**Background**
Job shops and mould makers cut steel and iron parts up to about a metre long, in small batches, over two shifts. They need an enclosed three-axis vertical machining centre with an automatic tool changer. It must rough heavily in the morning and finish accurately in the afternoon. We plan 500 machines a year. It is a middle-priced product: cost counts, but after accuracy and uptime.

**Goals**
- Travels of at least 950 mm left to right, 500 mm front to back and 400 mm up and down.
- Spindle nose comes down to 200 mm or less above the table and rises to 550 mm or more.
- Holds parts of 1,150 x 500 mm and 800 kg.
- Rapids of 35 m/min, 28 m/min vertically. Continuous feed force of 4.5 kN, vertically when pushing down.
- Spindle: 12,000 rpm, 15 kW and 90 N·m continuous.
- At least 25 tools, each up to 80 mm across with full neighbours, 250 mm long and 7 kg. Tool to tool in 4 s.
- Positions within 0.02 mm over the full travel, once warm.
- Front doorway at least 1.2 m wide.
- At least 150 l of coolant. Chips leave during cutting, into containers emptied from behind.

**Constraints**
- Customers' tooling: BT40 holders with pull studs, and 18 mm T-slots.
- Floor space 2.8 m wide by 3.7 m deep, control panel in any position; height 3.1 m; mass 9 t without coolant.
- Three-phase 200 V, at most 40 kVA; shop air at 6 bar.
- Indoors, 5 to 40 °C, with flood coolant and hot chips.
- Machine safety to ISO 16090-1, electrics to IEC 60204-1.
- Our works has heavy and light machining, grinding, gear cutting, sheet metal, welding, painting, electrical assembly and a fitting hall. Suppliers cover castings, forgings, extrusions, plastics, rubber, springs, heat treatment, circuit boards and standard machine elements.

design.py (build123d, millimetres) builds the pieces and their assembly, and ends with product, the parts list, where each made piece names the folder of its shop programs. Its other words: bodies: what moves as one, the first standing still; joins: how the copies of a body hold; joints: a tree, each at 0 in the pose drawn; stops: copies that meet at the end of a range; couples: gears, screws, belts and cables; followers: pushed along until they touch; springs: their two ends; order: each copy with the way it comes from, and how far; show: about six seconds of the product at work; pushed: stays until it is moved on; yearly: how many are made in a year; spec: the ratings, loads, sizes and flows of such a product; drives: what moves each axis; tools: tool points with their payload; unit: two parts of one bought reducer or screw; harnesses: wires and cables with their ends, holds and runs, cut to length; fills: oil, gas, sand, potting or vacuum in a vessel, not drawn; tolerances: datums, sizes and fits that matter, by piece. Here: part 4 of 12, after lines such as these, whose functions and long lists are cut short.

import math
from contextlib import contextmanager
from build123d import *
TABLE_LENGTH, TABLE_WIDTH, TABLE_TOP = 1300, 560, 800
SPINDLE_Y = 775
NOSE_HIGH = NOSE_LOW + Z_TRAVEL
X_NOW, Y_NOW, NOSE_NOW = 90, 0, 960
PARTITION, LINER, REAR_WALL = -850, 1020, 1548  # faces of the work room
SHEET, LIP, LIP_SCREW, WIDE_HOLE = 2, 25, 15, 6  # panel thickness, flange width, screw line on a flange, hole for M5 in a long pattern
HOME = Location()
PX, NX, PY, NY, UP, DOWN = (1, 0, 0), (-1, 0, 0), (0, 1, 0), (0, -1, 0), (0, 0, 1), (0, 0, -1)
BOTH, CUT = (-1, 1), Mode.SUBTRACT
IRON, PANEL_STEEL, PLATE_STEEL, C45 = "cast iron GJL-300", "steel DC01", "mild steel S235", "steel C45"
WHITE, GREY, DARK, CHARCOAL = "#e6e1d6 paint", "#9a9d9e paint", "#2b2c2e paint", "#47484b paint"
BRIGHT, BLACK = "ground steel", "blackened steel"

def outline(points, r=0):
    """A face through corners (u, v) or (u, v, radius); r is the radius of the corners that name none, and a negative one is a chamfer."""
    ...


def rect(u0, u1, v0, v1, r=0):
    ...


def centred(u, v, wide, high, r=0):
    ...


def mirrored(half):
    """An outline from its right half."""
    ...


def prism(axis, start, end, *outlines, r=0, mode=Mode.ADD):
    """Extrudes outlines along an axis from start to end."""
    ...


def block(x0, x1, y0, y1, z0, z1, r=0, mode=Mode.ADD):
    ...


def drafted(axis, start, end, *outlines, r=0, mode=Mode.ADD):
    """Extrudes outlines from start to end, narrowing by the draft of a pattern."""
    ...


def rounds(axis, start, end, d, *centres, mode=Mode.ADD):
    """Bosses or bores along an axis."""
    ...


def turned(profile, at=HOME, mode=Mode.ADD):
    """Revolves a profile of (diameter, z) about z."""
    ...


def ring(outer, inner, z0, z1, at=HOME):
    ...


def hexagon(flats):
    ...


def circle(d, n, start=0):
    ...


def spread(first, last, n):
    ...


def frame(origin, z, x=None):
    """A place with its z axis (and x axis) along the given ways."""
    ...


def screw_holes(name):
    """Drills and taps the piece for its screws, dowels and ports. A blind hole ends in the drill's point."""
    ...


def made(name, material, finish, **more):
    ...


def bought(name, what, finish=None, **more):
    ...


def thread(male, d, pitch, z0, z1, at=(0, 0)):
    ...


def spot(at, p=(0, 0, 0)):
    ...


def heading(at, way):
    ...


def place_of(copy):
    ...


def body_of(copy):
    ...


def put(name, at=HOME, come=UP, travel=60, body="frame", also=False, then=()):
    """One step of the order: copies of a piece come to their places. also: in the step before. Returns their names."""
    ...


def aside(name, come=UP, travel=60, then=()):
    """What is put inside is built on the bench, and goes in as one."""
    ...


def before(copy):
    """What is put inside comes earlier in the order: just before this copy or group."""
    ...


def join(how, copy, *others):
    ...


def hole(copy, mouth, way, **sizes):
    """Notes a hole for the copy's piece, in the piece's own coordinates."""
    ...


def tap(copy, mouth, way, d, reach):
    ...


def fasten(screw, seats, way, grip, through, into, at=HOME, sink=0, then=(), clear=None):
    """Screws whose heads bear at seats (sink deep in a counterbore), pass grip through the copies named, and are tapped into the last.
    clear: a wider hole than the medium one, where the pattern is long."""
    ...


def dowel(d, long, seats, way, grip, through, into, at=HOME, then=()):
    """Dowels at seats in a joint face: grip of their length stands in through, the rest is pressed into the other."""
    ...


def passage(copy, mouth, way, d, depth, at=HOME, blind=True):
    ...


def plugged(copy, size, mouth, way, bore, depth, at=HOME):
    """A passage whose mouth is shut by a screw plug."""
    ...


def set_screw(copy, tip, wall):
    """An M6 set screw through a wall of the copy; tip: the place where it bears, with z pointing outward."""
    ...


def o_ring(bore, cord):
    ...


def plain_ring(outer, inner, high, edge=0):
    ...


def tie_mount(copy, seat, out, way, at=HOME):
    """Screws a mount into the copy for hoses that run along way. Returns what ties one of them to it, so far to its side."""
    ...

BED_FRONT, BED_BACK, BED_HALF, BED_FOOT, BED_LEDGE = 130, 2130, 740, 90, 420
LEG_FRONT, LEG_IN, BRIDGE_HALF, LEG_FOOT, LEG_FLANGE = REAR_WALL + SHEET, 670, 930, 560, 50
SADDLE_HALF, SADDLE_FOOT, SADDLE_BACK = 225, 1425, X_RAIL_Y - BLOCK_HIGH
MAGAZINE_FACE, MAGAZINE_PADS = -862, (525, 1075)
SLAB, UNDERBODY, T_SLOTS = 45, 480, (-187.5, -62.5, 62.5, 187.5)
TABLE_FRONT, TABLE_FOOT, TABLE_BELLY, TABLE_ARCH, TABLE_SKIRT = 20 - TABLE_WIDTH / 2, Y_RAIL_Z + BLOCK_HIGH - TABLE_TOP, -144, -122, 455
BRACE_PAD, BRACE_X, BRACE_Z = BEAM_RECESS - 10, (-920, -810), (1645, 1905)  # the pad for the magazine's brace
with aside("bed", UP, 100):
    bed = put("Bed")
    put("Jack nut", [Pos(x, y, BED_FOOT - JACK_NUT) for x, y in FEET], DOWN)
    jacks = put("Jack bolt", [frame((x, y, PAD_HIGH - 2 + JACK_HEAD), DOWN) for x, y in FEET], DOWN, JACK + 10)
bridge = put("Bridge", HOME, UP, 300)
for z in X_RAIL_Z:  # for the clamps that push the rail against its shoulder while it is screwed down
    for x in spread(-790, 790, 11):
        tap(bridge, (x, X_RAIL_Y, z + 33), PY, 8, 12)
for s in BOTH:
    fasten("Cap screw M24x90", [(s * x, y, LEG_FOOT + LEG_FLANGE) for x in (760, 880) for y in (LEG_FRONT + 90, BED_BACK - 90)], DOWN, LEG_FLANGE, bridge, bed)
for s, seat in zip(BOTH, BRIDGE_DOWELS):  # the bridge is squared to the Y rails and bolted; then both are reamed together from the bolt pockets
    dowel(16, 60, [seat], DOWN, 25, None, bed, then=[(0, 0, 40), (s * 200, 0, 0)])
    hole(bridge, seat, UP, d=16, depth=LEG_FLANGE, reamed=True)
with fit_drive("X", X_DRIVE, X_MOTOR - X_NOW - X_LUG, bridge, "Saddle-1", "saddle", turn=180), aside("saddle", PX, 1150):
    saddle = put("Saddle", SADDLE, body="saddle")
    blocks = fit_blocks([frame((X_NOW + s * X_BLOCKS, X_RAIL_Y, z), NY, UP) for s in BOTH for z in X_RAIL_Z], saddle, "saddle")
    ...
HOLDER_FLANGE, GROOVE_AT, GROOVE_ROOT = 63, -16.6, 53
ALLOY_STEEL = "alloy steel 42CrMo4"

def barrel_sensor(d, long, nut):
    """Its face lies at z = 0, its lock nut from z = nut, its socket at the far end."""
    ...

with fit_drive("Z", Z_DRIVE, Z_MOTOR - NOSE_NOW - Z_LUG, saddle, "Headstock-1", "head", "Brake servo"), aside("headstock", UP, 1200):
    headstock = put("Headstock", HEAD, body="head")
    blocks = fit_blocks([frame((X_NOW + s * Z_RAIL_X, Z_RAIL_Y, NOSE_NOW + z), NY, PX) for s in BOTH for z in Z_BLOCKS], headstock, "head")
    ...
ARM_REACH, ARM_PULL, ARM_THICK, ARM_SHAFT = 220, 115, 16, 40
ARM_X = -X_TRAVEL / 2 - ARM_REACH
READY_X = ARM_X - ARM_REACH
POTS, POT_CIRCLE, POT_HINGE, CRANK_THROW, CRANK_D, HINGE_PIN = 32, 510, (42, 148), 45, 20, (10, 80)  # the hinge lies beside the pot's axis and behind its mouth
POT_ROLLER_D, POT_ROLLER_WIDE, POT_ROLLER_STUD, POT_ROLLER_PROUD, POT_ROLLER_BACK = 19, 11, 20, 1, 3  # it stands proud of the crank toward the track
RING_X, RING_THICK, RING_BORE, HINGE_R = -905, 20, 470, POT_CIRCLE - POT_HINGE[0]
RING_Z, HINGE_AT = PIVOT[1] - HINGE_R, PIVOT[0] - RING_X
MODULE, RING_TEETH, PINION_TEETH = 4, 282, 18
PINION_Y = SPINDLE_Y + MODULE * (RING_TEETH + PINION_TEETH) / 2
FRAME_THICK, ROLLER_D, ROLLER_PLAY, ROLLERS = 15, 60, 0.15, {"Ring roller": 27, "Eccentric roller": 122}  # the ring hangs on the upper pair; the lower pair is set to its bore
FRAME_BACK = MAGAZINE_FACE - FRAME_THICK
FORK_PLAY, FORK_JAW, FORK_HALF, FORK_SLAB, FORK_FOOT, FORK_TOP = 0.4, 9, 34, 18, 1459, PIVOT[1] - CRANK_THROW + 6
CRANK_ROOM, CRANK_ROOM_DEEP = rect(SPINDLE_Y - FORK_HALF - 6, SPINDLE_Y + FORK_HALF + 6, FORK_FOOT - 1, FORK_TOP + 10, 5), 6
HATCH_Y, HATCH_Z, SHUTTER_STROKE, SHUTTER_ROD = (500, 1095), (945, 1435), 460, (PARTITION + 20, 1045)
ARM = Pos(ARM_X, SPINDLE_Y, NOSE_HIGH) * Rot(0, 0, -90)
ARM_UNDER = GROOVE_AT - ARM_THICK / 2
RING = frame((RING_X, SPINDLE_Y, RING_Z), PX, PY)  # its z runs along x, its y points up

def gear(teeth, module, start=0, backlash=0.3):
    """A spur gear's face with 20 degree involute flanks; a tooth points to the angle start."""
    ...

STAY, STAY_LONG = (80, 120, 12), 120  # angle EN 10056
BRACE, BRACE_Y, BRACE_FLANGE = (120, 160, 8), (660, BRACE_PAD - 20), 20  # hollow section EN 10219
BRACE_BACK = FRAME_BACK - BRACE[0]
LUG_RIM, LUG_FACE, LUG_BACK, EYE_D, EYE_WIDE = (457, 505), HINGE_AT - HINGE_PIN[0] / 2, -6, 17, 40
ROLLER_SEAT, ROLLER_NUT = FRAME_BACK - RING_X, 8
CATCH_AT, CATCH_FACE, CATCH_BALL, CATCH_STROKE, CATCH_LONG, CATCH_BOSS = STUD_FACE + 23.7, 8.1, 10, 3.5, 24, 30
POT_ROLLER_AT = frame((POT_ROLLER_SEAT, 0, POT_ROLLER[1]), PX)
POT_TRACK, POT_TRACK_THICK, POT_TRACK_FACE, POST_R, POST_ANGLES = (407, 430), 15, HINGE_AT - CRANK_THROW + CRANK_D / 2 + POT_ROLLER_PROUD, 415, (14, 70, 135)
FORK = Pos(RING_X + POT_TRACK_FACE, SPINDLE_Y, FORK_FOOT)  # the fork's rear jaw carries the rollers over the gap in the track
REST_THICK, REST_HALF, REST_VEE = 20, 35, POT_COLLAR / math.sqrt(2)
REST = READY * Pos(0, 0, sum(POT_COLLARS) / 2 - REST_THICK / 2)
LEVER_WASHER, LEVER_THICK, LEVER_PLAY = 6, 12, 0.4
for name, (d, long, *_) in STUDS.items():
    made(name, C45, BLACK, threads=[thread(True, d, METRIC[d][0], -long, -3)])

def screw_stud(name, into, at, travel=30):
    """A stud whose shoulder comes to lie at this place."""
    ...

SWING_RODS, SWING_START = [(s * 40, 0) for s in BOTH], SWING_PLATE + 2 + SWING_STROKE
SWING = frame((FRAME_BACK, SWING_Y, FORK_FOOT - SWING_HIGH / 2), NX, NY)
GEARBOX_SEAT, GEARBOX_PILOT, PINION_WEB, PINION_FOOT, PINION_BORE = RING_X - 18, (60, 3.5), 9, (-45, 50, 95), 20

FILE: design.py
@made("Pinion bracket", PLATE_STEEL, BLACK)
def make_pinion_bracket():
    front, step, back = (PINION_Y + y for y in PINION_FOOT)
    with BuildPart() as p:
        block(GEARBOX_SEAT, GEARBOX_SEAT + PINION_WEB, front, back, RING_Z - 50, RING_Z + 50)
        block(GEARBOX_SEAT, FRAME_BACK, step, back, RING_Z - 50, RING_Z + 50)
        for d, deep in (GEARBOX_PILOT, (2 * PINION_BORE, PINION_WEB)):  # planetary 80 mount
            rounds("X", GEARBOX_SEAT, GEARBOX_SEAT + deep, d, (PINION_Y, RING_Z), mode=CUT)
        screw_holes("Pinion bracket")
    return p.part


@bought("Magazine motor", "AC servo motor 750 W with brake and planetary gearbox 80, 20 to 1", "black paint", grams=6100)
def make_magazine_motor():
    with BuildPart() as p:
        turned([(0, -95), (80, -95), (80, 0), (59.96, 0), (59.96, 3), (20.1, 3), (20.1, -30), (0, -30)])
        prism("Z", -260, -95, centred(0, 0, 80, 80, 12))
        screw_holes("Magazine motor")
    return p.part


@bought("Magazine motor shaft", "AC servo motor 750 W with brake and planetary gearbox 80, 20 to 1", BRIGHT, grams=180)
def make_magazine_motor_shaft():
    with BuildPart() as p:
        rounds("Z", -29.9, 40, PINION_BORE + 0.03)
        block(0, 12.5, -3, 3, 16, 40)  # keyed shaft 20
    return p.part


def keyed_pinion(teeth, module, wide, start):
    with BuildPart() as p:
        extrude(gear(teeth, module, start), amount=wide, dir=UP)
        rounds("Z", 0, wide, PINION_BORE, mode=CUT)
        block(0, PINION_BORE / 2 + 2.8, -3, 3, 0, wide, mode=CUT)  # keyway DIN 6885, 6 x 6
    return p.part


@made("Magazine pinion", ALLOY_STEEL, BRIGHT)
def make_magazine_pinion():
    return keyed_pinion(PINION_TEETH, MODULE, RING_THICK + 4, 180 / PINION_TEETH)


# The cam wheel has a pocket in each face, and a cam plate in each pocket leaves a groove. One groove drives the rack that turns the arm,
# the other the lever that lowers it. A change is one run of the wheel
BOX_FLOOR, BOX_FACE, BOX_Y, BOX_Z, BOX_WALL, BOX_SOLE, LID, GASKET = -846, -694, (385, 903), (1452, 1895), 18, 33, 12, 1
BOX_RIM = BOX_FACE - 0.8 * GASKET
CAM, CAM_X, CAM_SHAFT, CAM_MODULE, CAM_TEETH, CAM_PINION = (560, 1665), (-826, -786), 30, 3, 98, 18
CAM_MOTOR, CAM_MOTOR_PILOT, CAM_THICK = (CAM[0], CAM[1] + CAM_MODULE * (CAM_TEETH + CAM_PINION) / 2), 80, CAM_X[1] - CAM_X[0]
CAM_BORE, CAM_SEAT, BUSH_D, BOSS_FOOT = 35, ((55, 9), (46, 10)), 50, NOSE_HIGH + 4  # housing seat 6006
CAM_END, MAGNET, MOTOR_FLANGE = BOX_FLOOR - 8, (10, 4), (130, 12, 150)  # the flange: square, thick, screw circle
FOLLOWER, GROOVE_DEEP, GROOVE_PLAY, GROOVE_START, INDEX_MODULE, INDEX_TEETH, INDEX_SQUARE = 20, 12, 0.02, 35, 2, 20, 20
RACK_LASH, PINION_LASH, SQUARE_PLAY, SQUARE_D = 0.03, 0.02, 0.04, 27  # together under 1 to either side at the claws
INDEX_R = INDEX_MODULE * INDEX_TEETH / 2
INDEX_FOOT, INDEX_NECK, INDEX_TOP = CAM[1] - 22, CAM[1] + 22, CAM[1] + 75
LEVER, LEVER_LONG, LEVER_X = (425, 1565), 352, (BOX_FLOOR + LEVER_WASHER, BOX_FLOOR + LEVER_WASHER + LEVER_THICK)
LEVER_SHORT, LEVER_SWING = CAM[0] - LEVER[0], math.degrees(math.asin(ARM_PULL / 2 / LEVER_LONG))
COLLAR_Z = LEVER[1] + ARM_PULL / 2
# cam angle, arm angle, arm down. In the two rests at the grip the cam switch stops the motor until the spindle reports unclamped or clamped.
CYCLE = [(0, 0, 0), (3, 0, 0), (73, 90, 0), (87, 90, 0), (137, 90, 1), (219, 270, 1), (269, 270, 0), (283, 270, 0), (328, 180, 0), (330, 180, 0)]
FILLER, SIGHT_GLASS = (420, 1712), (420, 1645)
RACK_BACK, RACK_LONG = CAM_X[1] + 2, SPINDLE_Y + 12 - CAM[0] - GROOVE_START


def arm_at(cam_angle):
    """The arm's angle and the share of its pull, with harmonic motion between the marks of the cycle."""
    a, b = next((a, b) for a, b in zip(CYCLE, CYCLE[1:]) if cam_angle <= b[0] or b is CYCLE[-1])
    share = (1 - math.cos(math.pi * (cam_angle - a[0]) / (b[0] - a[0]))) / 2
    return a[1] + (b[1] - a[1]) * share, a[2] + (b[2] - a[2]) * share


def rack_roller(cam_angle):
    return Vector(GROOVE_START + INDEX_R * math.radians(arm_at(cam_angle)[0]), 0)


def lever_roller(cam_angle):
    return Vector(*LEVER) - Vector(*CAM) + Vector(LEVER_SHORT, 0).rotate(Axis.Z, LEVER_SWING * (1 - 2 * arm_at(cam_angle)[1]))


def cam_flank(roller, side, stock=0):
    """The face within the outer (side 1) or inner (side -1) flank of a roller's groove."""
    centre = lambda a: roller(a).rotate(Axis.Z, -a)
    angles, r = spread(-5, CYCLE[-1][0] + 5, 137), FOLLOWER / 2 + GROOVE_PLAY - stock
    ways = [(centre(a + 0.01) - centre(a - 0.01)).normalized() * r for a in angles]
    flank = [centre(a) + Vector(-w.Y, w.X) * side for a, w in zip(angles, ways)]
    edges = [Edge.make_three_point_arc(*flank[k:k + 3]) for k in range(0, len(flank) - 1, 2)]
    if side < 0:
        ends = [flank[-1], flank[0]]
        if flank[-1].length > flank[0].length + r:  # a spiral's step curves round the roller
            toe = [centre(angles[0]) + (flank[0] - centre(angles[0])).rotate(Axis.Z, -a) for a in (0, 40, 80)]
            edges, ends = [*edges, Edge.make_three_point_arc(*toe)], [flank[-1], toe[-1]]
    else:
        ends = []
        for k, way in ((-1, ways[-1]), (0, -ways[0])):
            middle = centre(angles[k])
            ends.append(middle + way)
            edges.append(Edge.make_three_point_arc(flank[k], middle + (flank[k] - middle + way).normalized() * r, ends[-1]))
    return Face(Wire(edges + [Edge.make_line(a, b) for a, b in zip(ends, ends[1:])]))


def cam_plate(name, roller):
    with BuildPart() as p:
        extrude(cam_flank(roller, -1), amount=GROOVE_DEEP, dir=UP)
        rounds("Z", 0, GROOVE_DEEP, CAM_BORE, mode=CUT)
        screw_holes(name)
    return p.part


@made("Turn cam", ALLOY_STEEL, BRIGHT)
def make_turn_cam():
    return cam_plate("Turn cam", rack_roller)


@made("Lift cam", ALLOY_STEEL, BRIGHT)
def make_lift_cam():
    return cam_plate("Lift cam", lever_roller)


BOX_MIDDLE, BOX_HALF, CORNER_BOSS = sum(BOX_Y) / 2, (BOX_Y[1] - BOX_Y[0]) / 2, 32  # all screws from the frame end blind, in the sole or in a corner
BOX_ROOM = [(BOX_MIDDLE + y, z, 16) for y, z in mirrored([(BOX_HALF - BOX_WALL, BOX_Z[0] + BOX_SOLE), (BOX_HALF - BOX_WALL, BOX_Z[1] - BOX_WALL - CORNER_BOSS),
                                                          (BOX_HALF - BOX_WALL - CORNER_BOSS, BOX_Z[1] - BOX_WALL)])]


def cam_box_form():
    with BuildPart() as p:
        for face in (MAGAZINE_FACE, BOX_RIM):
            drafted("X", ARM_X, face, rect(*BOX_Y, *BOX_Z, 15))
        rounds("Z", BOSS_FOOT, BOX_Z[0] + 5, 96, (ARM_X, SPINDLE_Y))
    return p.part


def cam_box_core(floor=BOX_FLOOR):
    with BuildPart() as p:
        prism("X", floor, BOX_RIM, BOX_ROOM)
    return p.part


@made("Cam box", IRON, DARK)
def make_cam_box():
    form, core = cam_box_form(), cam_box_core()
    with BuildPart() as p:
        add(form)
        add(core, mode=CUT)
        prism("X", MAGAZINE_FACE, MAGAZINE_FACE + CRANK_ROOM_DEEP, CRANK_ROOM, mode=CUT)
        rounds("Z", BOSS_FOOT, BOX_Z[0] + BOX_SOLE, BUSH_D, (ARM_X, SPINDLE_Y), mode=CUT)
        for d, deep in CAM_SEAT:
            rounds("X", BOX_FLOOR - deep, BOX_FLOOR, d, CAM, mode=CUT)
        for d, yz, deep in BOX_RECESSES:
            rounds("X", MAGAZINE_FACE, MAGAZINE_FACE + deep, d, yz, mode=CUT)
        screw_holes("Cam box")
    return p.part


@made("Cam box gasket", "rubber NBR", "black rubber")
def make_cam_box_gasket():
    with BuildPart() as p:
        prism("Z", 0, GASKET, rect(*BOX_Y, *BOX_Z, 15))
        prism("Z", 0, GASKET, BOX_ROOM, mode=CUT)
        screw_holes("Cam box gasket")
    return p.part


@bought("Motor seal", "ORING 70x3")
def make_motor_seal():
    return o_ring(70, 3)


@bought("Pin seal", "ORING 20x3")
def make_pin_seal():
    return o_ring(20, 3)


@made("Cam box lid", PLATE_STEEL, DARK)
def make_cam_box_lid():
    with BuildPart() as p:
        prism("X", BOX_FACE, BOX_FACE + LID, rect(*BOX_Y, *BOX_Z, 15))
        for d, deep in CAM_SEAT:
            rounds("X", BOX_FACE, BOX_FACE + deep, d, CAM, mode=CUT)
        screw_holes("Cam box lid")
    return p.part

@made("Cam wheel", ALLOY_STEEL, BRIGHT)
def make_cam_wheel():
    with BuildPart() as p:
        extrude(gear(CAM_TEETH, CAM_MODULE, 90), amount=CAM_THICK, dir=UP)
        extrude(cam_flank(lever_roller, 1), amount=GROOVE_DEEP, dir=UP, mode=CUT)
        extrude(Pos(0, 0, CAM_THICK) * cam_flank(rack_roller, 1), amount=GROOVE_DEEP, dir=DOWN, mode=CUT)
        rounds("Z", 0, CAM_THICK, CAM_BORE, mode=CUT)
        screw_holes("Cam wheel")
    return p.part


@made("Cam shaft", C45, BRIGHT)
def make_cam_shaft():
    with BuildPart() as p:
        back, front, seat = BOX_FLOOR + 4 - CAM_X[0], BOX_FACE - 4 - CAM_X[0], CAM_BORE + 0.04
        end = CAM_END - CAM_X[0]
        turned([(0, end), (CAM_SHAFT, end, -1), (CAM_SHAFT, back), (seat, back, -0.5), (seat, CAM_THICK), (38, CAM_THICK), (38, front), (CAM_SHAFT, front), (CAM_SHAFT, front + 12, -1), (0, front + 12)])
        rounds("Z", end, end + MAGNET[1], MAGNET[0] + 0.1, mode=CUT)
    return p.part


@bought("Cam switch", "magnetic absolute rotary cam switch M12 x 1, 24 V, three PNP outputs, M12 5-pin socket", "nickel", grams=40, threads=[thread(True, 12, 1, 48, 0)])
def make_cam_switch():  # home, at the grip, and which end of the run
    return barrel_sensor(12, 66, CAM_END - 1.5 - FRAME_BACK)


@bought("Cam magnet", "diametral position magnet 10 x 4", "nickel", grams=2)
def make_cam_magnet():
    with BuildPart() as p:
        rounds("Z", 0, MAGNET[1], MAGNET[0])
    return p.part


@bought("Cam bearing outer", "BEARING 6006")
def make_cam_bearing_outer():
    return plain_ring(55, 38.1, 13)


@bought("Cam bearing inner", "BEARING 6006")
def make_cam_bearing_inner():
    return plain_ring(38, CAM_SHAFT, 13)


@bought("Changer motor", "three-phase gear motor 750 W with brake, 140 rpm, 48 N m, square flange 130", "grey paint", grams=15000)
def make_changer_motor():
    with BuildPart() as p:
        turned([(0, -340), (150, -340, 15), (156, -110, 8), (120, -100), (120, 0), (CAM_MOTOR_PILOT - 0.04, 0), (CAM_MOTOR_PILOT - 0.04, FRAME_THICK - 0.2), (20.1, FRAME_THICK - 0.2), (20.1, -30), (0, -30)])
        prism("Z", -MOTOR_FLANGE[1], 0, centred(0, 0, MOTOR_FLANGE[0], MOTOR_FLANGE[0], 10))
        rounds("Z", -30, 0, 20.1, mode=CUT)
        block(-45, 45, 70, 115, -220, -130, r=6)  # terminal box
        screw_holes("Changer motor")
    return p.part


@bought("Changer motor shaft", "three-phase gear motor 750 W with brake, 140 rpm, 48 N m, square flange 130", BRIGHT, grams=300)
def make_changer_motor_shaft():
    with BuildPart() as p:
        rounds("Z", -29.9, CAM_X[1] - FRAME_BACK, PINION_BORE + 0.03)
        block(0, 12.5, -3, 3, CAM_X[0] - FRAME_BACK, CAM_X[1] - FRAME_BACK)  # keyed shaft 20
    return p.part


@made("Cam pinion", ALLOY_STEEL, BRIGHT)
def make_cam_pinion():
    return keyed_pinion(CAM_PINION, CAM_MODULE, CAM_THICK, 180 / CAM_PINION - 90)


@bought("Cam follower", "stud cam follower 20, M10", BRIGHT, grams=35, threads=[thread(True, 10, 1.5, 0, -11)])
def make_cam_follower():
    with BuildPart() as p:
        turned([(0, -11), (10, -11), (10, 0), (16, 0), (16, 2.5), (FOLLOWER, 2.5), (FOLLOWER, 13), (0, 13)])
    return p.part


LEVER_PLAN = [(-18, -18, 17), (LEVER_SHORT, -22, 100), (LEVER_LONG + 15, -15, 14), (LEVER_LONG + 15, 15, 14), (LEVER_SHORT, 22, 100), (-18, 18, 17)]


@made("Lift lever", C45, BLACK)
def make_lift_lever():
    with BuildPart() as p:
        prism("Z", 0, LEVER_THICK, LEVER_PLAN)
        screw_holes("Lift lever")
    return p.part


@bought("Lever washer", "bronze thrust washer 20 x 36 x 6", "bronze", grams=37)
def make_lever_washer():
    return plain_ring(36, 20, LEVER_WASHER)


def rack_section(play=0):
    """Across the rack, from its back: a tee that runs in the index block."""
    tip = ARM_X - INDEX_R + INDEX_MODULE - RACK_BACK
    return [(v, u) for u, v in mirrored([(15 + play, -play), (15 + play, 8 + play), (10 + play, 8 + play), (10 + play, tip)])]


@made("Index rack", ALLOY_STEEL, BRIGHT)
def make_index_rack():
    with BuildPart() as p:
        prism("Y", -12, RACK_LONG, rack_section())
        line, flank, half = ARM_X - INDEX_R - RACK_BACK, math.tan(math.radians(20)), math.pi * INDEX_MODULE / 4 + RACK_LASH / 2
        gap = [(line + h * INDEX_MODULE, s * (half + h * INDEX_MODULE * flank)) for s, h in ((-1, -1.25), (-1, 1), (1, 1), (1, -1.25))]
        prism("Z", -10, 10, *[[(x, y + RACK_LONG - 12 - k * math.pi * INDEX_MODULE) for x, y in gap] for k in range(-1, 18)], mode=CUT)
        screw_holes("Index rack")
    return p.part


INDEX_FACE, INDEX_EYE, INDEX_HUB, RACK_PLAY = RACK_BACK + 14, 30, 35, 0.04


@made("Index block", IRON, "cast iron")
def make_index_block():
    with BuildPart() as p:
        block(BOX_FLOOR, INDEX_FACE, SPINDLE_Y - 60, SPINDLE_Y + 60, INDEX_FOOT, INDEX_TOP)
        block(BOX_FLOOR, ARM_X + INDEX_EYE, SPINDLE_Y - INDEX_EYE, SPINDLE_Y + INDEX_EYE, INDEX_NECK, INDEX_TOP)
        prism("Y", SPINDLE_Y - 60, SPINDLE_Y + 60, [(RACK_BACK + x, CAM[1] + z) for x, z in rack_section(RACK_PLAY)], mode=CUT)
        rounds("Z", INDEX_NECK, INDEX_TOP, INDEX_HUB + 0.05, (ARM_X, SPINDLE_Y), mode=CUT)
        screw_holes("Index block")
    return p.part


# The pinion hangs on a bronze washer. One nut sets its end play, a second is tightened on that, and the tab washer between them keys both to the hub.
INDEX_WASHER, INDEX_NUT_D, INDEX_NUT_HIGH, INDEX_THREAD, TAB_THICK, TAB_SLOT, NUT_NOTCH = 2, 52, 8, 20, 1.25, (6, 2.5, 16), (5, 2)  # KM nut 7, tab washer MB7
INDEX_WIDE, INDEX_END, SQUARE_HOLE, SQUARE_CORNER = 36, INDEX_TOP - INDEX_NECK + INDEX_WASHER + INDEX_THREAD, INDEX_SQUARE + SQUARE_PLAY, 1
INDEX_RELIEF = (INDEX_END - INDEX_THREAD - 0.5, INDEX_END - INDEX_THREAD + 2, INDEX_HUB - 2.4)  # from, to, diameter
BROACHED_TO, HUB_BORE = 14, 28  # over the square, the hub is drilled out to pass the broach


@made("Index pinion", ALLOY_STEEL, BRIGHT, threads=[thread(True, INDEX_HUB, 1.5, INDEX_RELIEF[1], INDEX_END)])
def make_index_pinion():
    with BuildPart() as p:
        extrude(gear(INDEX_TEETH, INDEX_MODULE, 180, PINION_LASH), amount=INDEX_WIDE, dir=DOWN)
        start, end, relief = INDEX_RELIEF
        turned([(0, 0), (INDEX_HUB, 0), (INDEX_HUB, start), (relief, start), (relief, end), (INDEX_HUB, end), (INDEX_HUB, INDEX_END, -1), (0, INDEX_END)])
        rounds("Z", BROACHED_TO, INDEX_END, HUB_BORE, mode=CUT)
        prism("Z", -INDEX_WIDE, BROACHED_TO, centred(0, 0, SQUARE_HOLE, SQUARE_HOLE, SQUARE_CORNER), mode=CUT)
        wide, deep, long = TAB_SLOT
        prism("X", INDEX_HUB / 2 - deep, INDEX_HUB, mirrored([(wide / 2, INDEX_END - long, wide / 2), (wide / 2, INDEX_END)]), mode=CUT)
    return p.part


@bought("Index washer", "self-lubricating bronze thrust washer 35 x 52 x 2", "bronze", grams=20)
def make_index_washer():
    return plain_ring(INDEX_NUT_D, INDEX_HUB + 0.4, INDEX_WASHER)


@bought("Index nut", "locknut KM7, M35 x 1.5", BLACK, grams=50, threads=[thread(False, INDEX_HUB, 1.5, 0, INDEX_NUT_HIGH)])
def make_index_nut():
    wide, deep = NUT_NOTCH
    with BuildPart() as p:
        ring(INDEX_NUT_D, INDEX_HUB, 0, INDEX_NUT_HIGH)
        prism("Z", 0, INDEX_NUT_HIGH, *[centred(u, v, wide, wide) for u, v in circle(INDEX_NUT_D - 2 * deep + wide, 4)], mode=CUT)
    return p.part


@bought("Index tab washer", "tab washer MB7", "steel", grams=6)
def make_index_tab_washer():  # one tab is bent into a notch of each nut
    rim, tab, tongue = INDEX_NUT_D / 2 - 0.5, NUT_NOTCH[0] / 2 - 0.1, TAB_SLOT[0] / 2 - 0.05
    with BuildPart() as p:
        ring(44, INDEX_HUB + 0.1, 0, TAB_THICK)
        block(INDEX_HUB / 2 - TAB_SLOT[1] + 0.2, 20, -tongue, tongue, 0, TAB_THICK)
        for s in BOTH:
            block(-tab, tab, s * 20, s * rim, 0, TAB_THICK)
            block(-tab, tab, s * (rim - TAB_THICK), s * rim, TAB_THICK / 2, TAB_THICK / 2 + s * 4)
    return p.part


@bought("Arm bush", "sintered bronze bush 40 x 50 x 60", "bronze", grams=280)
def make_arm_bush():
    return plain_ring(50, ARM_SHAFT + 0.02, 60)


@bought("Arm seal", "rod and rotary lip seal 40 x 50 x 7", "black rubber", material="rubber NBR", grams=8)
def make_arm_seal():
    with BuildPart() as p:
        turned([(41, 0), (BUSH_D + 0.1, 0), (BUSH_D + 0.1, 7), (47.5, 7), (47, 2), (43.5, 2), (42.5, 6.5), (40.6, 6.5), (ARM_SHAFT - 0.3, 5.5)])
    return p.part


HUB_FOOT, SQUARE_FOOT = ARM_UNDER - 48, COLLAR_Z + 17 - NOSE_HIGH
SQUARE_TOP = SQUARE_FOOT + ARM_PULL + 55


@made("Arm shaft", ALLOY_STEEL, BRIGHT)
def make_arm_shaft():
    with BuildPart() as p:
        turned([(0, HUB_FOOT), (ARM_SHAFT - 0.04, HUB_FOOT, -1), (ARM_SHAFT - 0.04, SQUARE_FOOT, -1), (SQUARE_D, SQUARE_FOOT), (SQUARE_D, SQUARE_TOP), (0, SQUARE_TOP)])
        prism("Z", SQUARE_FOOT, SQUARE_TOP, *[centred(u, v, INDEX_SQUARE - 1, INDEX_SQUARE - 1) for u, v in circle(2 * INDEX_SQUARE - 1, 4)], mode=CUT)
    return p.part


@made("Lift collar", ALLOY_STEEL, BRIGHT)
def make_lift_collar():  # two, hub to hub, make the groove for the lever's roller
    with BuildPart() as p:
        bore, flank = ARM_SHAFT - 0.08, FOLLOWER / 2 + GROOVE_PLAY
        turned([(bore, 0, -0.5), (52, 0, -0.5), (52, flank), (78, flank, -0.5), (78, 17, -0.5), (bore, 17, -0.5)])
    return p.part


CLAW_D, CLAW_RIB, CLAW_FLANK = HOLDER_FLANGE + 0.6, GROOVE_ROOT + 0.6, (2, 4.9)  # the rib of each claw enters the holder's V groove
TONGUE, CLAW_RELIEF = 15.4, 4
KEEPER_D, KEEPER_LONG, KEEPER_STROKE, KEEPER_AT, KEEPER_MOUTH, ARM_FLANK = 10, 61, 7.5, (ARM_REACH - 83, -18, GROOVE_AT), ARM_REACH - 42, -34
KEEPER_SPRING = {"wire": 1.6, "outer": 9.5, "active_coils": 13, "free_length": 45, "fitted_length": 36}  # 95 N
ARM_HALF = [(60, 45, 40), (ARM_REACH - 70, 30, 40), (ARM_REACH - 30, 52, 30), (ARM_REACH + 50, 52, 48), (ARM_REACH + 50, 0, 3), (KEEPER_MOUTH, 0, 9), (KEEPER_MOUTH, ARM_FLANK, 4),
            (ARM_REACH - 110, ARM_FLANK, 30), (60, -45, 40)]
ARM_PLAN = [(s * x, s * y, r) for s in BOTH for x, y, r in ARM_HALF]


def claw_mouth():
    """The opening of a claw, with the tongue that keeps the holder's slot in line."""
    with BuildSketch() as mouth:
        Circle(CLAW_RIB / 2)
        add(outline(rect(-TONGUE / 2, TONGUE / 2, 22.9, 40)), mode=CUT)
        with Locations(*[(s * (TONGUE + CLAW_RELIEF) / 2, math.sqrt(CLAW_RIB ** 2 - TONGUE ** 2) / 2) for s in BOTH]):
            Circle(CLAW_RELIEF / 2)
    return mouth.face()


@made("Changer arm", ALLOY_STEEL, BLACK)
def make_changer_arm():
    mouth = claw_mouth()
    with BuildPart() as p:
        prism("Z", ARM_UNDER, ARM_UNDER + ARM_THICK, ARM_PLAN)
        for claw in (Rot(0, 0, a) * Pos(ARM_REACH, 0, GROOVE_AT) for a in (0, 180)):
            extrude(claw * mouth, amount=ARM_THICK, both=True, mode=CUT)
            for s in BOTH:
                turned([(0, s * CLAW_FLANK[0]), (CLAW_RIB, s * CLAW_FLANK[0]), (CLAW_D, s * CLAW_FLANK[1]), (CLAW_D, s * ARM_THICK), (0, s * ARM_THICK)], claw, CUT)
        rounds("Z", ARM_UNDER, ARM_UNDER + ARM_THICK, ARM_SHAFT, mode=CUT)
        rounds("Z", ARM_UNDER, LOCK_ROOF, LOCK_D, *LOCK_PLACES, mode=CUT)
        screw_holes("Changer arm")
    return p.part


# While the arm is up, the cam box's boss holds the lock pins down. As soon as it drops, their bodies rise behind the keepers' tails and lock the tools in the claws.
LOCK_X, LOCK_D, LOCK_HIGH, LOCK_NECK, LOCK_STROKE, LOCK_ROOF = 40, 20, 10, 5, 6, ARM_UNDER + 11
LOCK_FOOT, LOCK_SPRING = LOCK_ROOF - LOCK_STROKE - LOCK_HIGH, {"wire": 1, "outer": 14, "active_coils": 4, "free_length": 26, "fitted_length": 13}  # 15 N
LOCK_FLOOR, LOCK_PLACES = LOCK_FOOT - LOCK_SPRING["fitted_length"], [(s * LOCK_X, s * KEEPER_AT[1]) for s in BOTH]
KEEPER_PLAY, TAIL_D, TAIL_SEAT, KEEPER_TAIL = 0.16, 5, 8.5, LOCK_X + LOCK_D / 2 + 0.5 - KEEPER_AT[0]
KEEPER_SHANK = [(0, 0), (KEEPER_D - KEEPER_PLAY, 0), (KEEPER_D - KEEPER_PLAY, 10), (7, 10), (7, 16 + KEEPER_STROKE), (KEEPER_D - KEEPER_PLAY, 16 + KEEPER_STROKE)]


@bought("Keeper tail", "hardened and ground steel pin 5 x 95", "steel", material="bearing steel 100Cr6")
def make_keeper_tail():
    with BuildPart() as p:
        rounds("Z", KEEPER_TAIL, TAIL_SEAT, TAIL_D)
    return p.part


@made("Lock pin", ALLOY_STEEL, BRIGHT)
def make_lock_pin():
    body, neck, tip = LOCK_D - 0.1, LOCK_NECK - 0.1, BOSS_FOOT - NOSE_HIGH - LOCK_FOOT
    with BuildPart() as p:
        turned([(0, 0), (body, 0, -0.5), (body, LOCK_HIGH, -0.5), (neck, LOCK_HIGH), (neck, tip, -1), (0, tip)])
    return p.part


@made("Lock spring", "spring steel", "steel")
def make_lock_spring():
    return plain_ring(LOCK_SPRING["outer"], LOCK_SPRING["outer"] - 2 * LOCK_SPRING["wire"], LOCK_SPRING["fitted_length"])


@made("Keeper", ALLOY_STEEL, BRIGHT)
def make_keeper():  # its ball end drops into the V groove behind the holder's middle
    with BuildPart() as p:
        turned([*KEEPER_SHANK, (KEEPER_D - KEEPER_PLAY, KEEPER_LONG, KEEPER_D / 2 - 0.5), (0, KEEPER_LONG)])
        screw_holes("Keeper")
    return p.part


@made("Keeper spring", "spring steel", "steel")
def make_keeper_spring():
    return plain_ring(KEEPER_SPRING["outer"], KEEPER_SPRING["outer"] - 2 * KEEPER_SPRING["wire"], KEEPER_SPRING["fitted_length"])


@made("Arm hub", C45, BLACK)
def make_arm_hub():
    with BuildPart() as p:
        turned([(65, HUB_FOOT, -0.5), (125, HUB_FOOT, -1), (125, ARM_UNDER, -0.5), (ARM_SHAFT, ARM_UNDER, -0.5), (ARM_SHAFT, ARM_UNDER - 20), (65, ARM_UNDER - 20)])  # locking hub 40
        rounds("Z", LOCK_FLOOR, ARM_UNDER, LOCK_D + 1, *LOCK_PLACES, mode=CUT)
        screw_holes("Arm hub")
    return p.part


@bought("Locking ring", "keyless locking ring 40 x 65 with its clamping screws", BRIGHT, grams=330)
def make_locking_ring():
    with BuildPart() as p:
        ring(65.04, ARM_SHAFT - 0.08, 6, 26)
        rounds("Z", 0, 6, 10, *circle(52.5, 12))
        prism("Z", 0, 3, *[[(u + x, v + y) for x, y in hexagon(5)] for u, v in circle(52.5, 12)], mode=CUT)
    return p.part


SENSOR_BOX, SENSOR_BOX_AT = (90, 70, 30), frame((BRACE_BACK, 1080, 1740), NX, PY)


@bought("Sensor box", "sensor distribution box IP67, four M8 and M12 sockets", "black plastic", grams=220)
def make_sensor_box():
    wide, high, deep = SENSOR_BOX
    with BuildPart() as p:
        prism("Z", 0, deep, centred(0, 0, wide, high, 5))
        screw_holes("Sensor box")
    return p.part


with aside("magazine", NX, 500):
    magazine_frame = put("Magazine frame")
    brace = put("Magazine brace", frame((FRAME_BACK - BRACE[0] / 2, 0, sum(BRACE_Z) / 2), PY), NX)
    brace_flange = put("Brace flange", HOME, PY)
    join("weld", brace, magazine_frame, brace_flange)
    roller_places = {name: [RING * Rot(0, 0, s * a) * Pos(0, RING_BORE - ROLLER_D / 2 - 0.03, 0) for s in BOTH] for name, a in ROLLERS.items()}
    with aside("ring", NX, 60):
        magazine_ring = put("Magazine ring", RING, body="magazine")
        for name, places in roller_places.items():
            for at in places:
                put(name, at, heading(at, NY), 30)
    for at in roller_places["Ring roller"]:
        tap(magazine_frame, spot(at, (0, 0, ROLLER_SEAT)), PX, 16, FRAME_THICK)
    for at in roller_places["Eccentric roller"]:
        hole(magazine_frame, spot(at, (0, 0, ROLLER_SEAT)), PX, d=16, depth=FRAME_THICK, reamed=True)
        put("Roller nut", at * Pos(0, 0, ROLLER_SEAT + FRAME_THICK), PX, 15)
    post_places = [RING * Rot(0, 0, s * a) * Pos(0, POST_R, 0) for a in POST_ANGLES for s in BOTH]
    track_posts = [screw_stud("Track post", magazine_frame, at * frame((0, 0, ROLLER_SEAT), DOWN)) for at in post_places]
    pot_track = put("Pot track", RING * Pos(0, 0, POT_TRACK_FACE), NX)
    for at, track_post in zip(post_places, track_posts):
        fasten("Cap screw M6x20", [(0, 0, POT_TRACK_FACE + 6.5)], UP, POT_TRACK_THICK - 6.5, pot_track, track_post, at, 6.5)
    pots = []
    for k in range(POTS):
        at, body = RING * Rot(0, 0, 360 * k / POTS) * Pos(0, POT_CIRCLE, HINGE_AT - POT_HINGE[1]) * Rot(0, 0, -90), "magazine" if k else "pot"
        with aside(f"pot {k + 1}", NX, 40):
            pots.append(put("Tool pot", at, body=body))
            for s in BOTH:
                put("Pot plunger", at * frame((0, s * CATCH_FACE, CATCH_AT), (0, s, 0)), heading(at, (0, s, 0)), 30, body)
            tap(pots[-1], spot(at * POT_ROLLER_AT), heading(at, NX), 8, POT_ROLLER_STUD)
            put("Pot roller", at * POT_ROLLER_AT, heading(at, PX), 45, body)
            put("Pot pin", at * frame((POT_HINGE[0], -HINGE_PIN[1] / 2, POT_HINGE[1]), PY), heading(at, NY), 65, "magazine")
    lugs = [RING * frame((*place, LUG_FACE), DOWN) for place in circle(2 * HINGE_R / math.cos(math.pi / POTS), POTS, 180 / POTS)]
    for at in lugs:  # each washer holds the ends of two pins
        hole(magazine_ring, spot(at), PX, d=6.8, depth=LUG_BACK - LUG_FACE + 3, tap=8, tap_depth=LUG_BACK - LUG_FACE + 1)
    put("Pin screw", lugs, NX, 18, "magazine")
    with aside("swing slide", DOWN, 25, then=[(-250, 0, 0)]):
        swing_slide = put("Swing slide", SWING)
        carriage = put("Swing carriage", SWING * Pos(0, 0, SWING_START), body="fork", also=True)
        pot_fork = put("Pot fork", FORK, body="fork")
        fasten("Cap screw M8x20", [(x, y, FORK_SLAB - 8.5) for x, y in ((-52, 57), (-52, 80), (-101, 80))], DOWN, FORK_SLAB - 8.5, pot_fork, carriage, FORK, 8.5)
    fasten("Cap screw M8x25", [(i * 20, j * 13, 8 - FRAME_THICK) for i in BOTH for j in BOTH], UP, FRAME_THICK - 8, magazine_frame, swing_slide, SWING, 8)
    pot_rest = put("Pot rest", REST, DOWN, 30)
    fasten("Cap screw M8x25", [(MAGAZINE_FACE - 8 - READY_X, s * 22, REST_THICK / 2) for s in BOTH], NX, FRAME_THICK - 8, magazine_frame, pot_rest, REST, 8)
    with aside("magazine drive", PY, 60):
        pinion_bracket = put("Pinion bracket")
        gearbox_at = frame((GEARBOX_SEAT, PINION_Y, RING_Z), PX, PY)
        magazine_motor = put("Magazine motor", gearbox_at, NX)
        motor_shaft = put("Magazine motor shaft", gearbox_at, body="pinion", also=True)
        fasten("Cap screw M6x20", [(u, v, PINION_WEB) for u, v in circle(70, 4, 45)], DOWN, PINION_WEB, pinion_bracket, magazine_motor, gearbox_at)
        join("press", motor_shaft, put("Magazine pinion", gearbox_at * Pos(0, 0, 16), PX, 40, "pinion"))
    fasten("Cap screw M10x60", [(GEARBOX_SEAT, PINION_Y + 73, RING_Z + s * 32) for s in BOTH], PX, FRAME_BACK - GEARBOX_SEAT, pinion_bracket, magazine_frame)
fasten("Cap screw M16x40", [(FRAME_BACK, y + i * 40, 330 + j * 32) for y in MAGAZINE_PADS for i in BOTH for j in BOTH], PX, FRAME_THICK, magazine_frame, bed)
fasten("Cap screw M12x40", [(x, BRACE_PAD - BRACE_FLANGE, z) for x in (BRACE_X[0] + 25, BRACE_X[1] - 25) for z in (BRACE_Z[0] + 25, BRACE_Z[1] - 25)], PY, BRACE_FLANGE, brace_flange, bridge)
stay = put("Magazine stay", Pos(FRAME_BACK, LEG_FRONT, 850) * Rot(0, 0, 180), NX)
fasten("Cap screw M12x30", [(FRAME_BACK - STAY[2], 1462, z) for z in (880, 940)], PX, STAY[2], stay, magazine_frame)
fasten("Cap screw M12x30", [(-BRIDGE_HALF + 19, LEG_FRONT - STAY[2], z) for z in (880, 940)], PY, STAY[2], stay, bridge)


def on_box(x, yz):
    return frame((x, *yz), PX, PY)


def follower(copy, at):
    tap(copy, spot(at), heading(at, DOWN), 10, 9)
    return put("Cam follower", at, heading(at, UP), 15, body_of(copy))


def cam_bearing(x, side):
    put("Cam bearing outer", on_box(x, CAM), side, 20)
    join("press", cam_shaft, put("Cam bearing inner", on_box(x, CAM), body="cam", also=True))


def sealed_to_frame(name, bore, yz, gap=0):
    """An O-ring in a recess of the cam box's back."""
    BOX_RECESSES.append((bore + 6, yz, 2.4 - gap))
    put(name, on_box(MAGAZINE_FACE + 1.2 - gap, yz), NX, 10)


BOX_RECESSES = []
with aside("cam box", PX, 100):
    cam_box, on_arm_axis = put("Cam box"), lambda z: Pos(ARM_X, SPINDLE_Y, z)
    join("press", cam_box, put("Arm bush", on_arm_axis(BOX_Z[0] + BOX_SOLE - 60), DOWN, 80), put("Arm seal", on_arm_axis(BOSS_FOOT + 1), DOWN, 20))
    passage(cam_box, (BOX_FLOOR, *CAM_MOTOR), NX, CAM_MODULE * (CAM_PINION + 2) + 4, BOX_FLOOR - MAGAZINE_FACE, blind=False)  # the pinion comes out with its motor
    sealed_to_frame("Motor seal", 70, CAM_MOTOR, 0.2)
    sealed_to_frame("Pin seal", 20, LEVER)
    plugged(cam_box, "M12", (ARM_X, BOX_Y[0] + 60, BOX_Z[0]), UP, 8, BOX_SOLE + 2)  # oil drain
    put("Lever washer", on_box(BOX_FLOOR, LEVER), PX, 160)
    with aside("lever", PX, 170):
        lever_at = on_box(LEVER_X[0], LEVER) * Rot(0, 0, LEVER_SWING)
        lever = put("Lift lever", lever_at, body="lever")
        lever_follower = follower(lever, lever_at * Pos(LEVER_SHORT, 0, LEVER_THICK))
        lever_post = screw_stud("Lever post", lever, lever_at * Pos(LEVER_LONG, 0, LEVER_THICK))
        collar_follower = follower(lever_post, lever_at * Pos(LEVER_LONG, 0, ARM_X - 40 - LEVER_X[0]))
    hole(lever, (LEVER_X[1], *LEVER), NX, d=20, depth=LEVER_THICK, reamed=True)
    screw_stud("Lever pin", cam_box, on_box(BOX_FLOOR, LEVER), 170)
    collars = [put("Lift collar", on_arm_axis(COLLAR_Z) * Rot(flip, 0, 0), PX, 130, "arm") for flip in (0, 180)]
    with aside("cam", PX, 180):
        cam_shaft = put("Cam shaft", on_box(CAM_X[0], CAM), body="cam")
        with aside("cam wheel", NX, 90):
            cam_wheel = put("Cam wheel", on_box(CAM_X[0], CAM), body="cam")
            lift_cam = put("Lift cam", on_box(CAM_X[0], CAM), NX, 20, "cam")
            turn_cam = put("Turn cam", on_box(CAM_X[1] - GROOVE_DEEP, CAM), PX, 20, "cam")
            seat = CAM_X[1] - CAM_X[0] - 6.5
            fasten("Cap screw M6x30", [(u, v, seat) for u, v in circle(84, 4, 70)[:3]], DOWN, seat - GROOVE_DEEP, [turn_cam, cam_wheel], lift_cam, on_box(CAM_X[0], CAM), 6.5)
            at = on_box(CAM_X[0], CAM) * Pos(*circle(110, 1, 115)[0])
            for copy in (lift_cam, cam_wheel, turn_cam):
                hole(copy, spot(at, (0, 0, GROOVE_DEEP if copy == lift_cam else CAM_THICK)), NX, d=8, depth=CAM_THICK if copy == cam_wheel else GROOVE_DEEP, reamed=True)
            join("press", cam_wheel, put("Dowel 8x40", at, PX, 45, "cam"))
            for a in (-20, -100):  # to hold it while its grooves are milled
                passage(cam_wheel, (*circle(240, 1, a)[0], 0), UP, 9, CAM_THICK, on_box(CAM_X[0], CAM), blind=False)
        join("press", cam_shaft, cam_wheel, lift_cam, turn_cam)
        join("glue", cam_shaft, put("Cam magnet", on_box(CAM_END, CAM), NX, 10, "cam"))
        cam_bearing(BOX_FLOOR - CAM_SEAT[0][1], NX)
        cam_bearing(BOX_FACE - 4, PX)
    with aside("index gear", PX, 30, then=[(0, 10, 0), (140, 0, 0)]):  # the rack's end passes beside the front bearing
        index_block = put("Index block")
        rack_at = Pos(RACK_BACK, CAM[0] + GROOVE_START, CAM[1])
        rack = put("Index rack", rack_at, NY, 100, "rack")
        rack_follower = follower(rack, rack_at * frame((0, 0, 0), NX))
        put("Index pinion", on_arm_axis(INDEX_NECK - 0.05), DOWN, 130, "index")
        put("Index washer", on_arm_axis(INDEX_TOP), UP, 30)
        for name, z in (("Index nut", 0), ("Index tab washer", INDEX_NUT_HIGH), ("Index nut", INDEX_NUT_HIGH + TAB_THICK)):
            put(name, on_arm_axis(INDEX_TOP + INDEX_WASHER + z), UP, 30, "index")
    fasten("Cap screw M10x60", [(BOX_FLOOR + 46, SPINDLE_Y + s * 45, INDEX_TOP - 25) for s in BOTH], NX, 46, index_block, cam_box, sink=30)
    arm_shaft = put("Arm shaft", on_arm_axis(NOSE_HIGH), DOWN, 420, "arm")
    join("press", arm_shaft, *collars)
    with aside("arm", DOWN, 80):
        arm_hub = put("Arm hub", ARM, body="arm")
        LOCKS = {}
        for k, place in enumerate(LOCK_PLACES, 1):
            seat, at = (ARM * Pos(*place, z) for z in (LOCK_FLOOR, LOCK_FOOT))
            LOCKS[f"lock {k}"] = at, seat, put("Lock spring", seat, UP, 30, "arm"), put("Lock pin", at, UP, 20, f"lock {k}")
        changer_arm = put("Changer arm", ARM, body="arm")
        for place in LOCK_PLACES:
            passage(changer_arm, (*place, LOCK_ROOF), UP, LOCK_NECK + 0.2, ARM_UNDER + ARM_THICK - LOCK_ROOF, ARM, blind=False)
        fasten("Cap screw M8x50", [(u, v, ARM_UNDER - 38) for u, v in circle(96, 4, 45)], UP, 38, arm_hub, changer_arm, ARM, 10)
        KEEPERS = {}
        for body, at in ((f"keeper {k + 1}", ARM * Rot(0, 0, 180 * k) * frame(KEEPER_AT, PX)) for k in range(2)):
            seat, mouth = at * Pos(0, 0, -KEEPER_SPRING["fitted_length"]), KEEPER_MOUTH - KEEPER_AT[0]
            passage(changer_arm, (0, 0, mouth), DOWN, KEEPER_D, mouth + KEEPER_SPRING["fitted_length"] - 0.15, at)
            passage(changer_arm, (0, 0, mouth), DOWN, TAIL_D + 0.5, mouth - KEEPER_TAIL + 3, at)
            spring = put("Keeper spring", seat, heading(at, UP), 90, "arm")
            with aside(body, heading(at, UP), 50):
                keeper = put("Keeper", at, body=body)
                hole(keeper, spot(at), heading(at, UP), d=TAIL_D - 0.03, depth=TAIL_SEAT, reamed=True, blind=True)
                join("press", keeper, put("Keeper tail", at, heading(at, DOWN), 10, body))
            KEEPERS[body] = at, seat, keeper, spring, set_screw(changer_arm, at * frame((-3.6, 0, 13), NX), KEEPER_AT[1] - ARM_FLANK - 3.6)
    join("press", put("Locking ring", ARM * Pos(0, 0, ARM_UNDER - 46), DOWN, 40, "arm"), arm_hub, arm_shaft)
box_screws = [(BOX_MIDDLE + s * (BOX_HALF - 22), BOX_Z[1] - 22) for s in BOTH] + [(y, BOX_Z[0] + BOX_SOLE / 2) for y in (690, BOX_Y[1] - 20)]
fasten("Cap screw M12x30", [(FRAME_BACK, *yz) for yz in box_screws], PX, FRAME_THICK, magazine_frame, cam_box)
with before("@cam box"):
    dowel(8, 24, [(MAGAZINE_FACE, y, BOX_Z[0] + BOX_SOLE / 2) for y in (BOX_Y[0] + 25, 720)], NX, 12, None, magazine_frame)
    for copy in ("Dowel 8x24-1", "Dowel 8x24-2"):
        hole(cam_box, spot(place_of(copy), (0, 0, 12)), PX, d=8, depth=15, reamed=True)
with aside("changer motor", NX, 110):
    at = on_box(FRAME_BACK, CAM_MOTOR)
    changer_motor = put("Changer motor", at)
    join("press", put("Changer motor shaft", at, body="cam pinion", also=True), put("Cam pinion", on_box(CAM_X[0], CAM_MOTOR), PX, 50, "cam pinion"))
for s in BOTH:
    fasten("Cap screw M8x25", [(u, s * v, -MOTOR_FLANGE[1]) for u, v in circle(MOTOR_FLANGE[2], 4, 45)[:2]], UP, MOTOR_FLANGE[1], changer_motor, magazine_frame, at, then=[(0, 0, 40 * s)])
passage(magazine_frame, (FRAME_BACK, *CAM), PX, 12.5, FRAME_THICK, blind=False)
hole(cam_box, (MAGAZINE_FACE, *CAM), PX, d=11, depth=12, tap=12, tap_depth=9, pitch=1)
cam_switch = put("Cam switch", frame((CAM_END - 1.5, *CAM), NX), NX, 55)
sensor_box = put("Sensor box", SENSOR_BOX_AT, NX, 20)
fasten("Button screw M4x30", [(s * 25, 0, 24) for s in BOTH], DOWN, 24, sensor_box, brace, SENSOR_BOX_AT, SENSOR_BOX[2] - 24)
on_brace = [tie_mount(brace, (BRACE_BACK, y, z), NX, NY) for y, z in ((950, 1820), (690, 1730))]
lid_dowels = [(BOX_RIM, BOX_MIDDLE + s * 190, BOX_Z[0] + BOX_SOLE / 2) for s in BOTH]
dowel(8, 24, lid_dowels, NX, 12, None, cam_box)
gasket, cam_lid = put("Cam box gasket", on_box(BOX_RIM, (0, 0)), PX), put("Cam box lid", HOME, PX)
for _, y, z in lid_dowels:
    passage(gasket, (BOX_RIM, y, z), PX, 8.5, GASKET, blind=False)
    hole(cam_lid, (BOX_FACE + LID, y, z), NX, d=8, depth=LID, reamed=True)
rim = [(y, z) for z, n in ((BOX_Z[0] + 12, 5), (BOX_Z[1] - 10, 3)) for y in spread(BOX_Y[0] + 12, BOX_Y[1] - 12, n)] + [(y, z) for y in (BOX_Y[0] + 9, BOX_Y[1] - 9) for z in (1570, 1675, 1780)]
fasten("Cap screw M6x20", [(BOX_FACE + LID - 6.5, *yz) for yz in rim], NX, BOX_FACE + LID - 6.5 - BOX_RIM, [cam_lid, gasket], cam_box, sink=6.5)


# ======================================================================== Work room: inner walls, chutes, way covers
SILL_DEEP, CHUTE_IN, TROUGH_OUT, TROUGH_HIGH, CHUTE_OUT, CHUTE_RIM = 114, 480, 558, 84, 735, 560
CHUTE = [(438, 596), (CHUTE_IN, 572), (CHUTE_IN, BED_LEDGE), (TROUGH_OUT, BED_LEDGE), (TROUGH_OUT, 468), (CHUTE_OUT, 533), (CHUTE_OUT, CHUTE_RIM)]  # its inner lip reaches under the way covers
CHUTES = {"Left": [(PARTITION, 735), (PARTITION, 705), *[(-x, z) for x, z in CHUTE[::-1]]], "Right": [*CHUTE, (LINER, 850), (LINER, 880)]}
CHUTE_SEAM, CHUTE_END, TROUGH_LONG, CHIP_HOOD, PAN_COVER_TOP = 690, REAR_WALL - 4, 760, 150, 418  # the coils run right to the outlets, over the pans
AUGER_D, AUGER_BAR, AUGER_PITCH, AUGER_TURNS, AUGER_START, AUGER_SHAFT = 70, (12, 6), 72, 30, 26, 18
AUGER_X, AUGER_Z, AUGER_HUB, AUGER_STUB, AUGER_QUILL = (CHUTE_IN + TROUGH_OUT) / 2, BED_LEDGE + SHEET + AUGER_D / 2 + 1, (16, 68), -40, 32
KEYSEAT = (6, 3.5)  # keyseat DIN 6885, 6 x 6

ROOM_FRONT = SILL_DEEP + SHEET
HEADER_Y, HEADER_FOOT, HEADER_THICK, LEFT_ROOF = 560, 1950, 3, 2125
GUIDE_Z, GUIDE_FRONT, WALL_TOP, WALL_HATCH, WALL_SEAM, HATCH_PLUGS = 1400, 1106, 1195, 662, 832, [(-243, 878), (0, 913), (243, 878)]
SLOPE_COVERS = {"Left slope cover": (PARTITION + 1, -WALL_HATCH - 1), "Slope cover": (-WALL_HATCH, WALL_HATCH), "Right slope cover": (WALL_HATCH + 1, LINER - 1)}
ROOF_PATH = [(486, 600), (486, 700), (0, 775), (-486, 700), (-486, 600)]  # rear way cover, outer face
BELLOWS_PATH, PLEAT, PLEATS, BELLOWS_FRAME = [(606, 2045), (1030, 2045), (1130, 1945), (1130, GUIDE_Z + 8)], 14, 26, 3
BELLOWS_SCREWS = [(700, 2013), (1098, 1840), (1098, 1560)]
CHEEK, END_BOX = SADDLE_HALF + 3, 968
LAMELLAE, ARMOUR_PATH = 7, [(UNDERBODY, 606), (UNDERBODY, 700), (0, 752), (-UNDERBODY, 700), (-UNDERBODY, 606)]
SQUEEZED, COVER_PLATE, COVER_SCREWS = 0.8 * SHEET, (686, 752), [(s * x, 738) for s in BOTH for x in (310, 455)]  # the covers' end plates shut the table's core windows
TABLE_FACE, TABLE_BACK = SPINDLE_Y + Y_NOW + TABLE_FRONT - SQUEEZED, SPINDLE_Y + Y_NOW + TABLE_WIDTH / 2 + SQUEEZED
COVER_FACE, COVER_Y, COVER_Z = BOX_FACE + LID + SHEET, (345, 800), (1445, 1995)
FANS, FAN = [(1330, 1830), (1330, 1640)], 120
SHUTTER_X, SHUTTER_LAP, SHUTTER_GROOVE = MAGAZINE_FACE + 4, 15, (2.4, 0.2)
WIPER_LIP, WIPER_PRESS, WIPER_HIGH = 3.5, 0.5, 485


@made("Shutter guide", "UHMW-PE", "black plastic")
def make_shutter_guide():
    with BuildPart() as p:
        block(-5, 5, -8, 18, -490, 490)
        block(-SHUTTER_GROOVE[0] / 2, SHUTTER_GROOVE[0] / 2, -8, SHUTTER_GROOVE[1], -490, 490, mode=CUT)
        screw_holes("Shutter guide")
    return p.part


@made("Shutter", "stainless steel 304", "brushed stainless steel")
def make_shutter():
    with BuildPart() as p:
        prism("X", SHUTTER_X, SHUTTER_X + SHEET, rect(HATCH_Y[0] - SHUTTER_LAP, HATCH_Y[1] + SHUTTER_LAP, HATCH_Z[0] - 10, HATCH_Z[1] + 8, 5))
        screw_holes("Shutter")
    return p.part


@bought("Hatch wiper", "lip wiper with adhesive channel for 2 mm sheet, vulcanised to a U 595 x 485", "black rubber", material="rubber NBR", grams=65)
def make_hatch_wiper():  # it is stuck over the foot and sides of the hatch; its lip presses on the shutter, and its back sheds the coolant into the work room
    reach, back, half = SHUTTER_X + SHEET - PARTITION - WIPER_PRESS, -SHEET - 1.5, (HATCH_Y[1] - HATCH_Y[0]) / 2
    section = [(0, 0), (0, -4), (1.5, -4), (1.5, 1), (reach, WIPER_LIP), (reach, WIPER_LIP - 1), (back, 0.5), (back, -4), (-SHEET, -4), (-SHEET, 0)]
    with BuildPart() as p:
        path = Wire.make_polygon([(0, -half, WIPER_HIGH), (0, -half, 0), (0, half, 0), (0, half, WIPER_HIGH)], close=False)
        sweep(Pos(0, -half, WIPER_HIGH) * outline(section), path, transition=Transition.RIGHT)
    return p.part
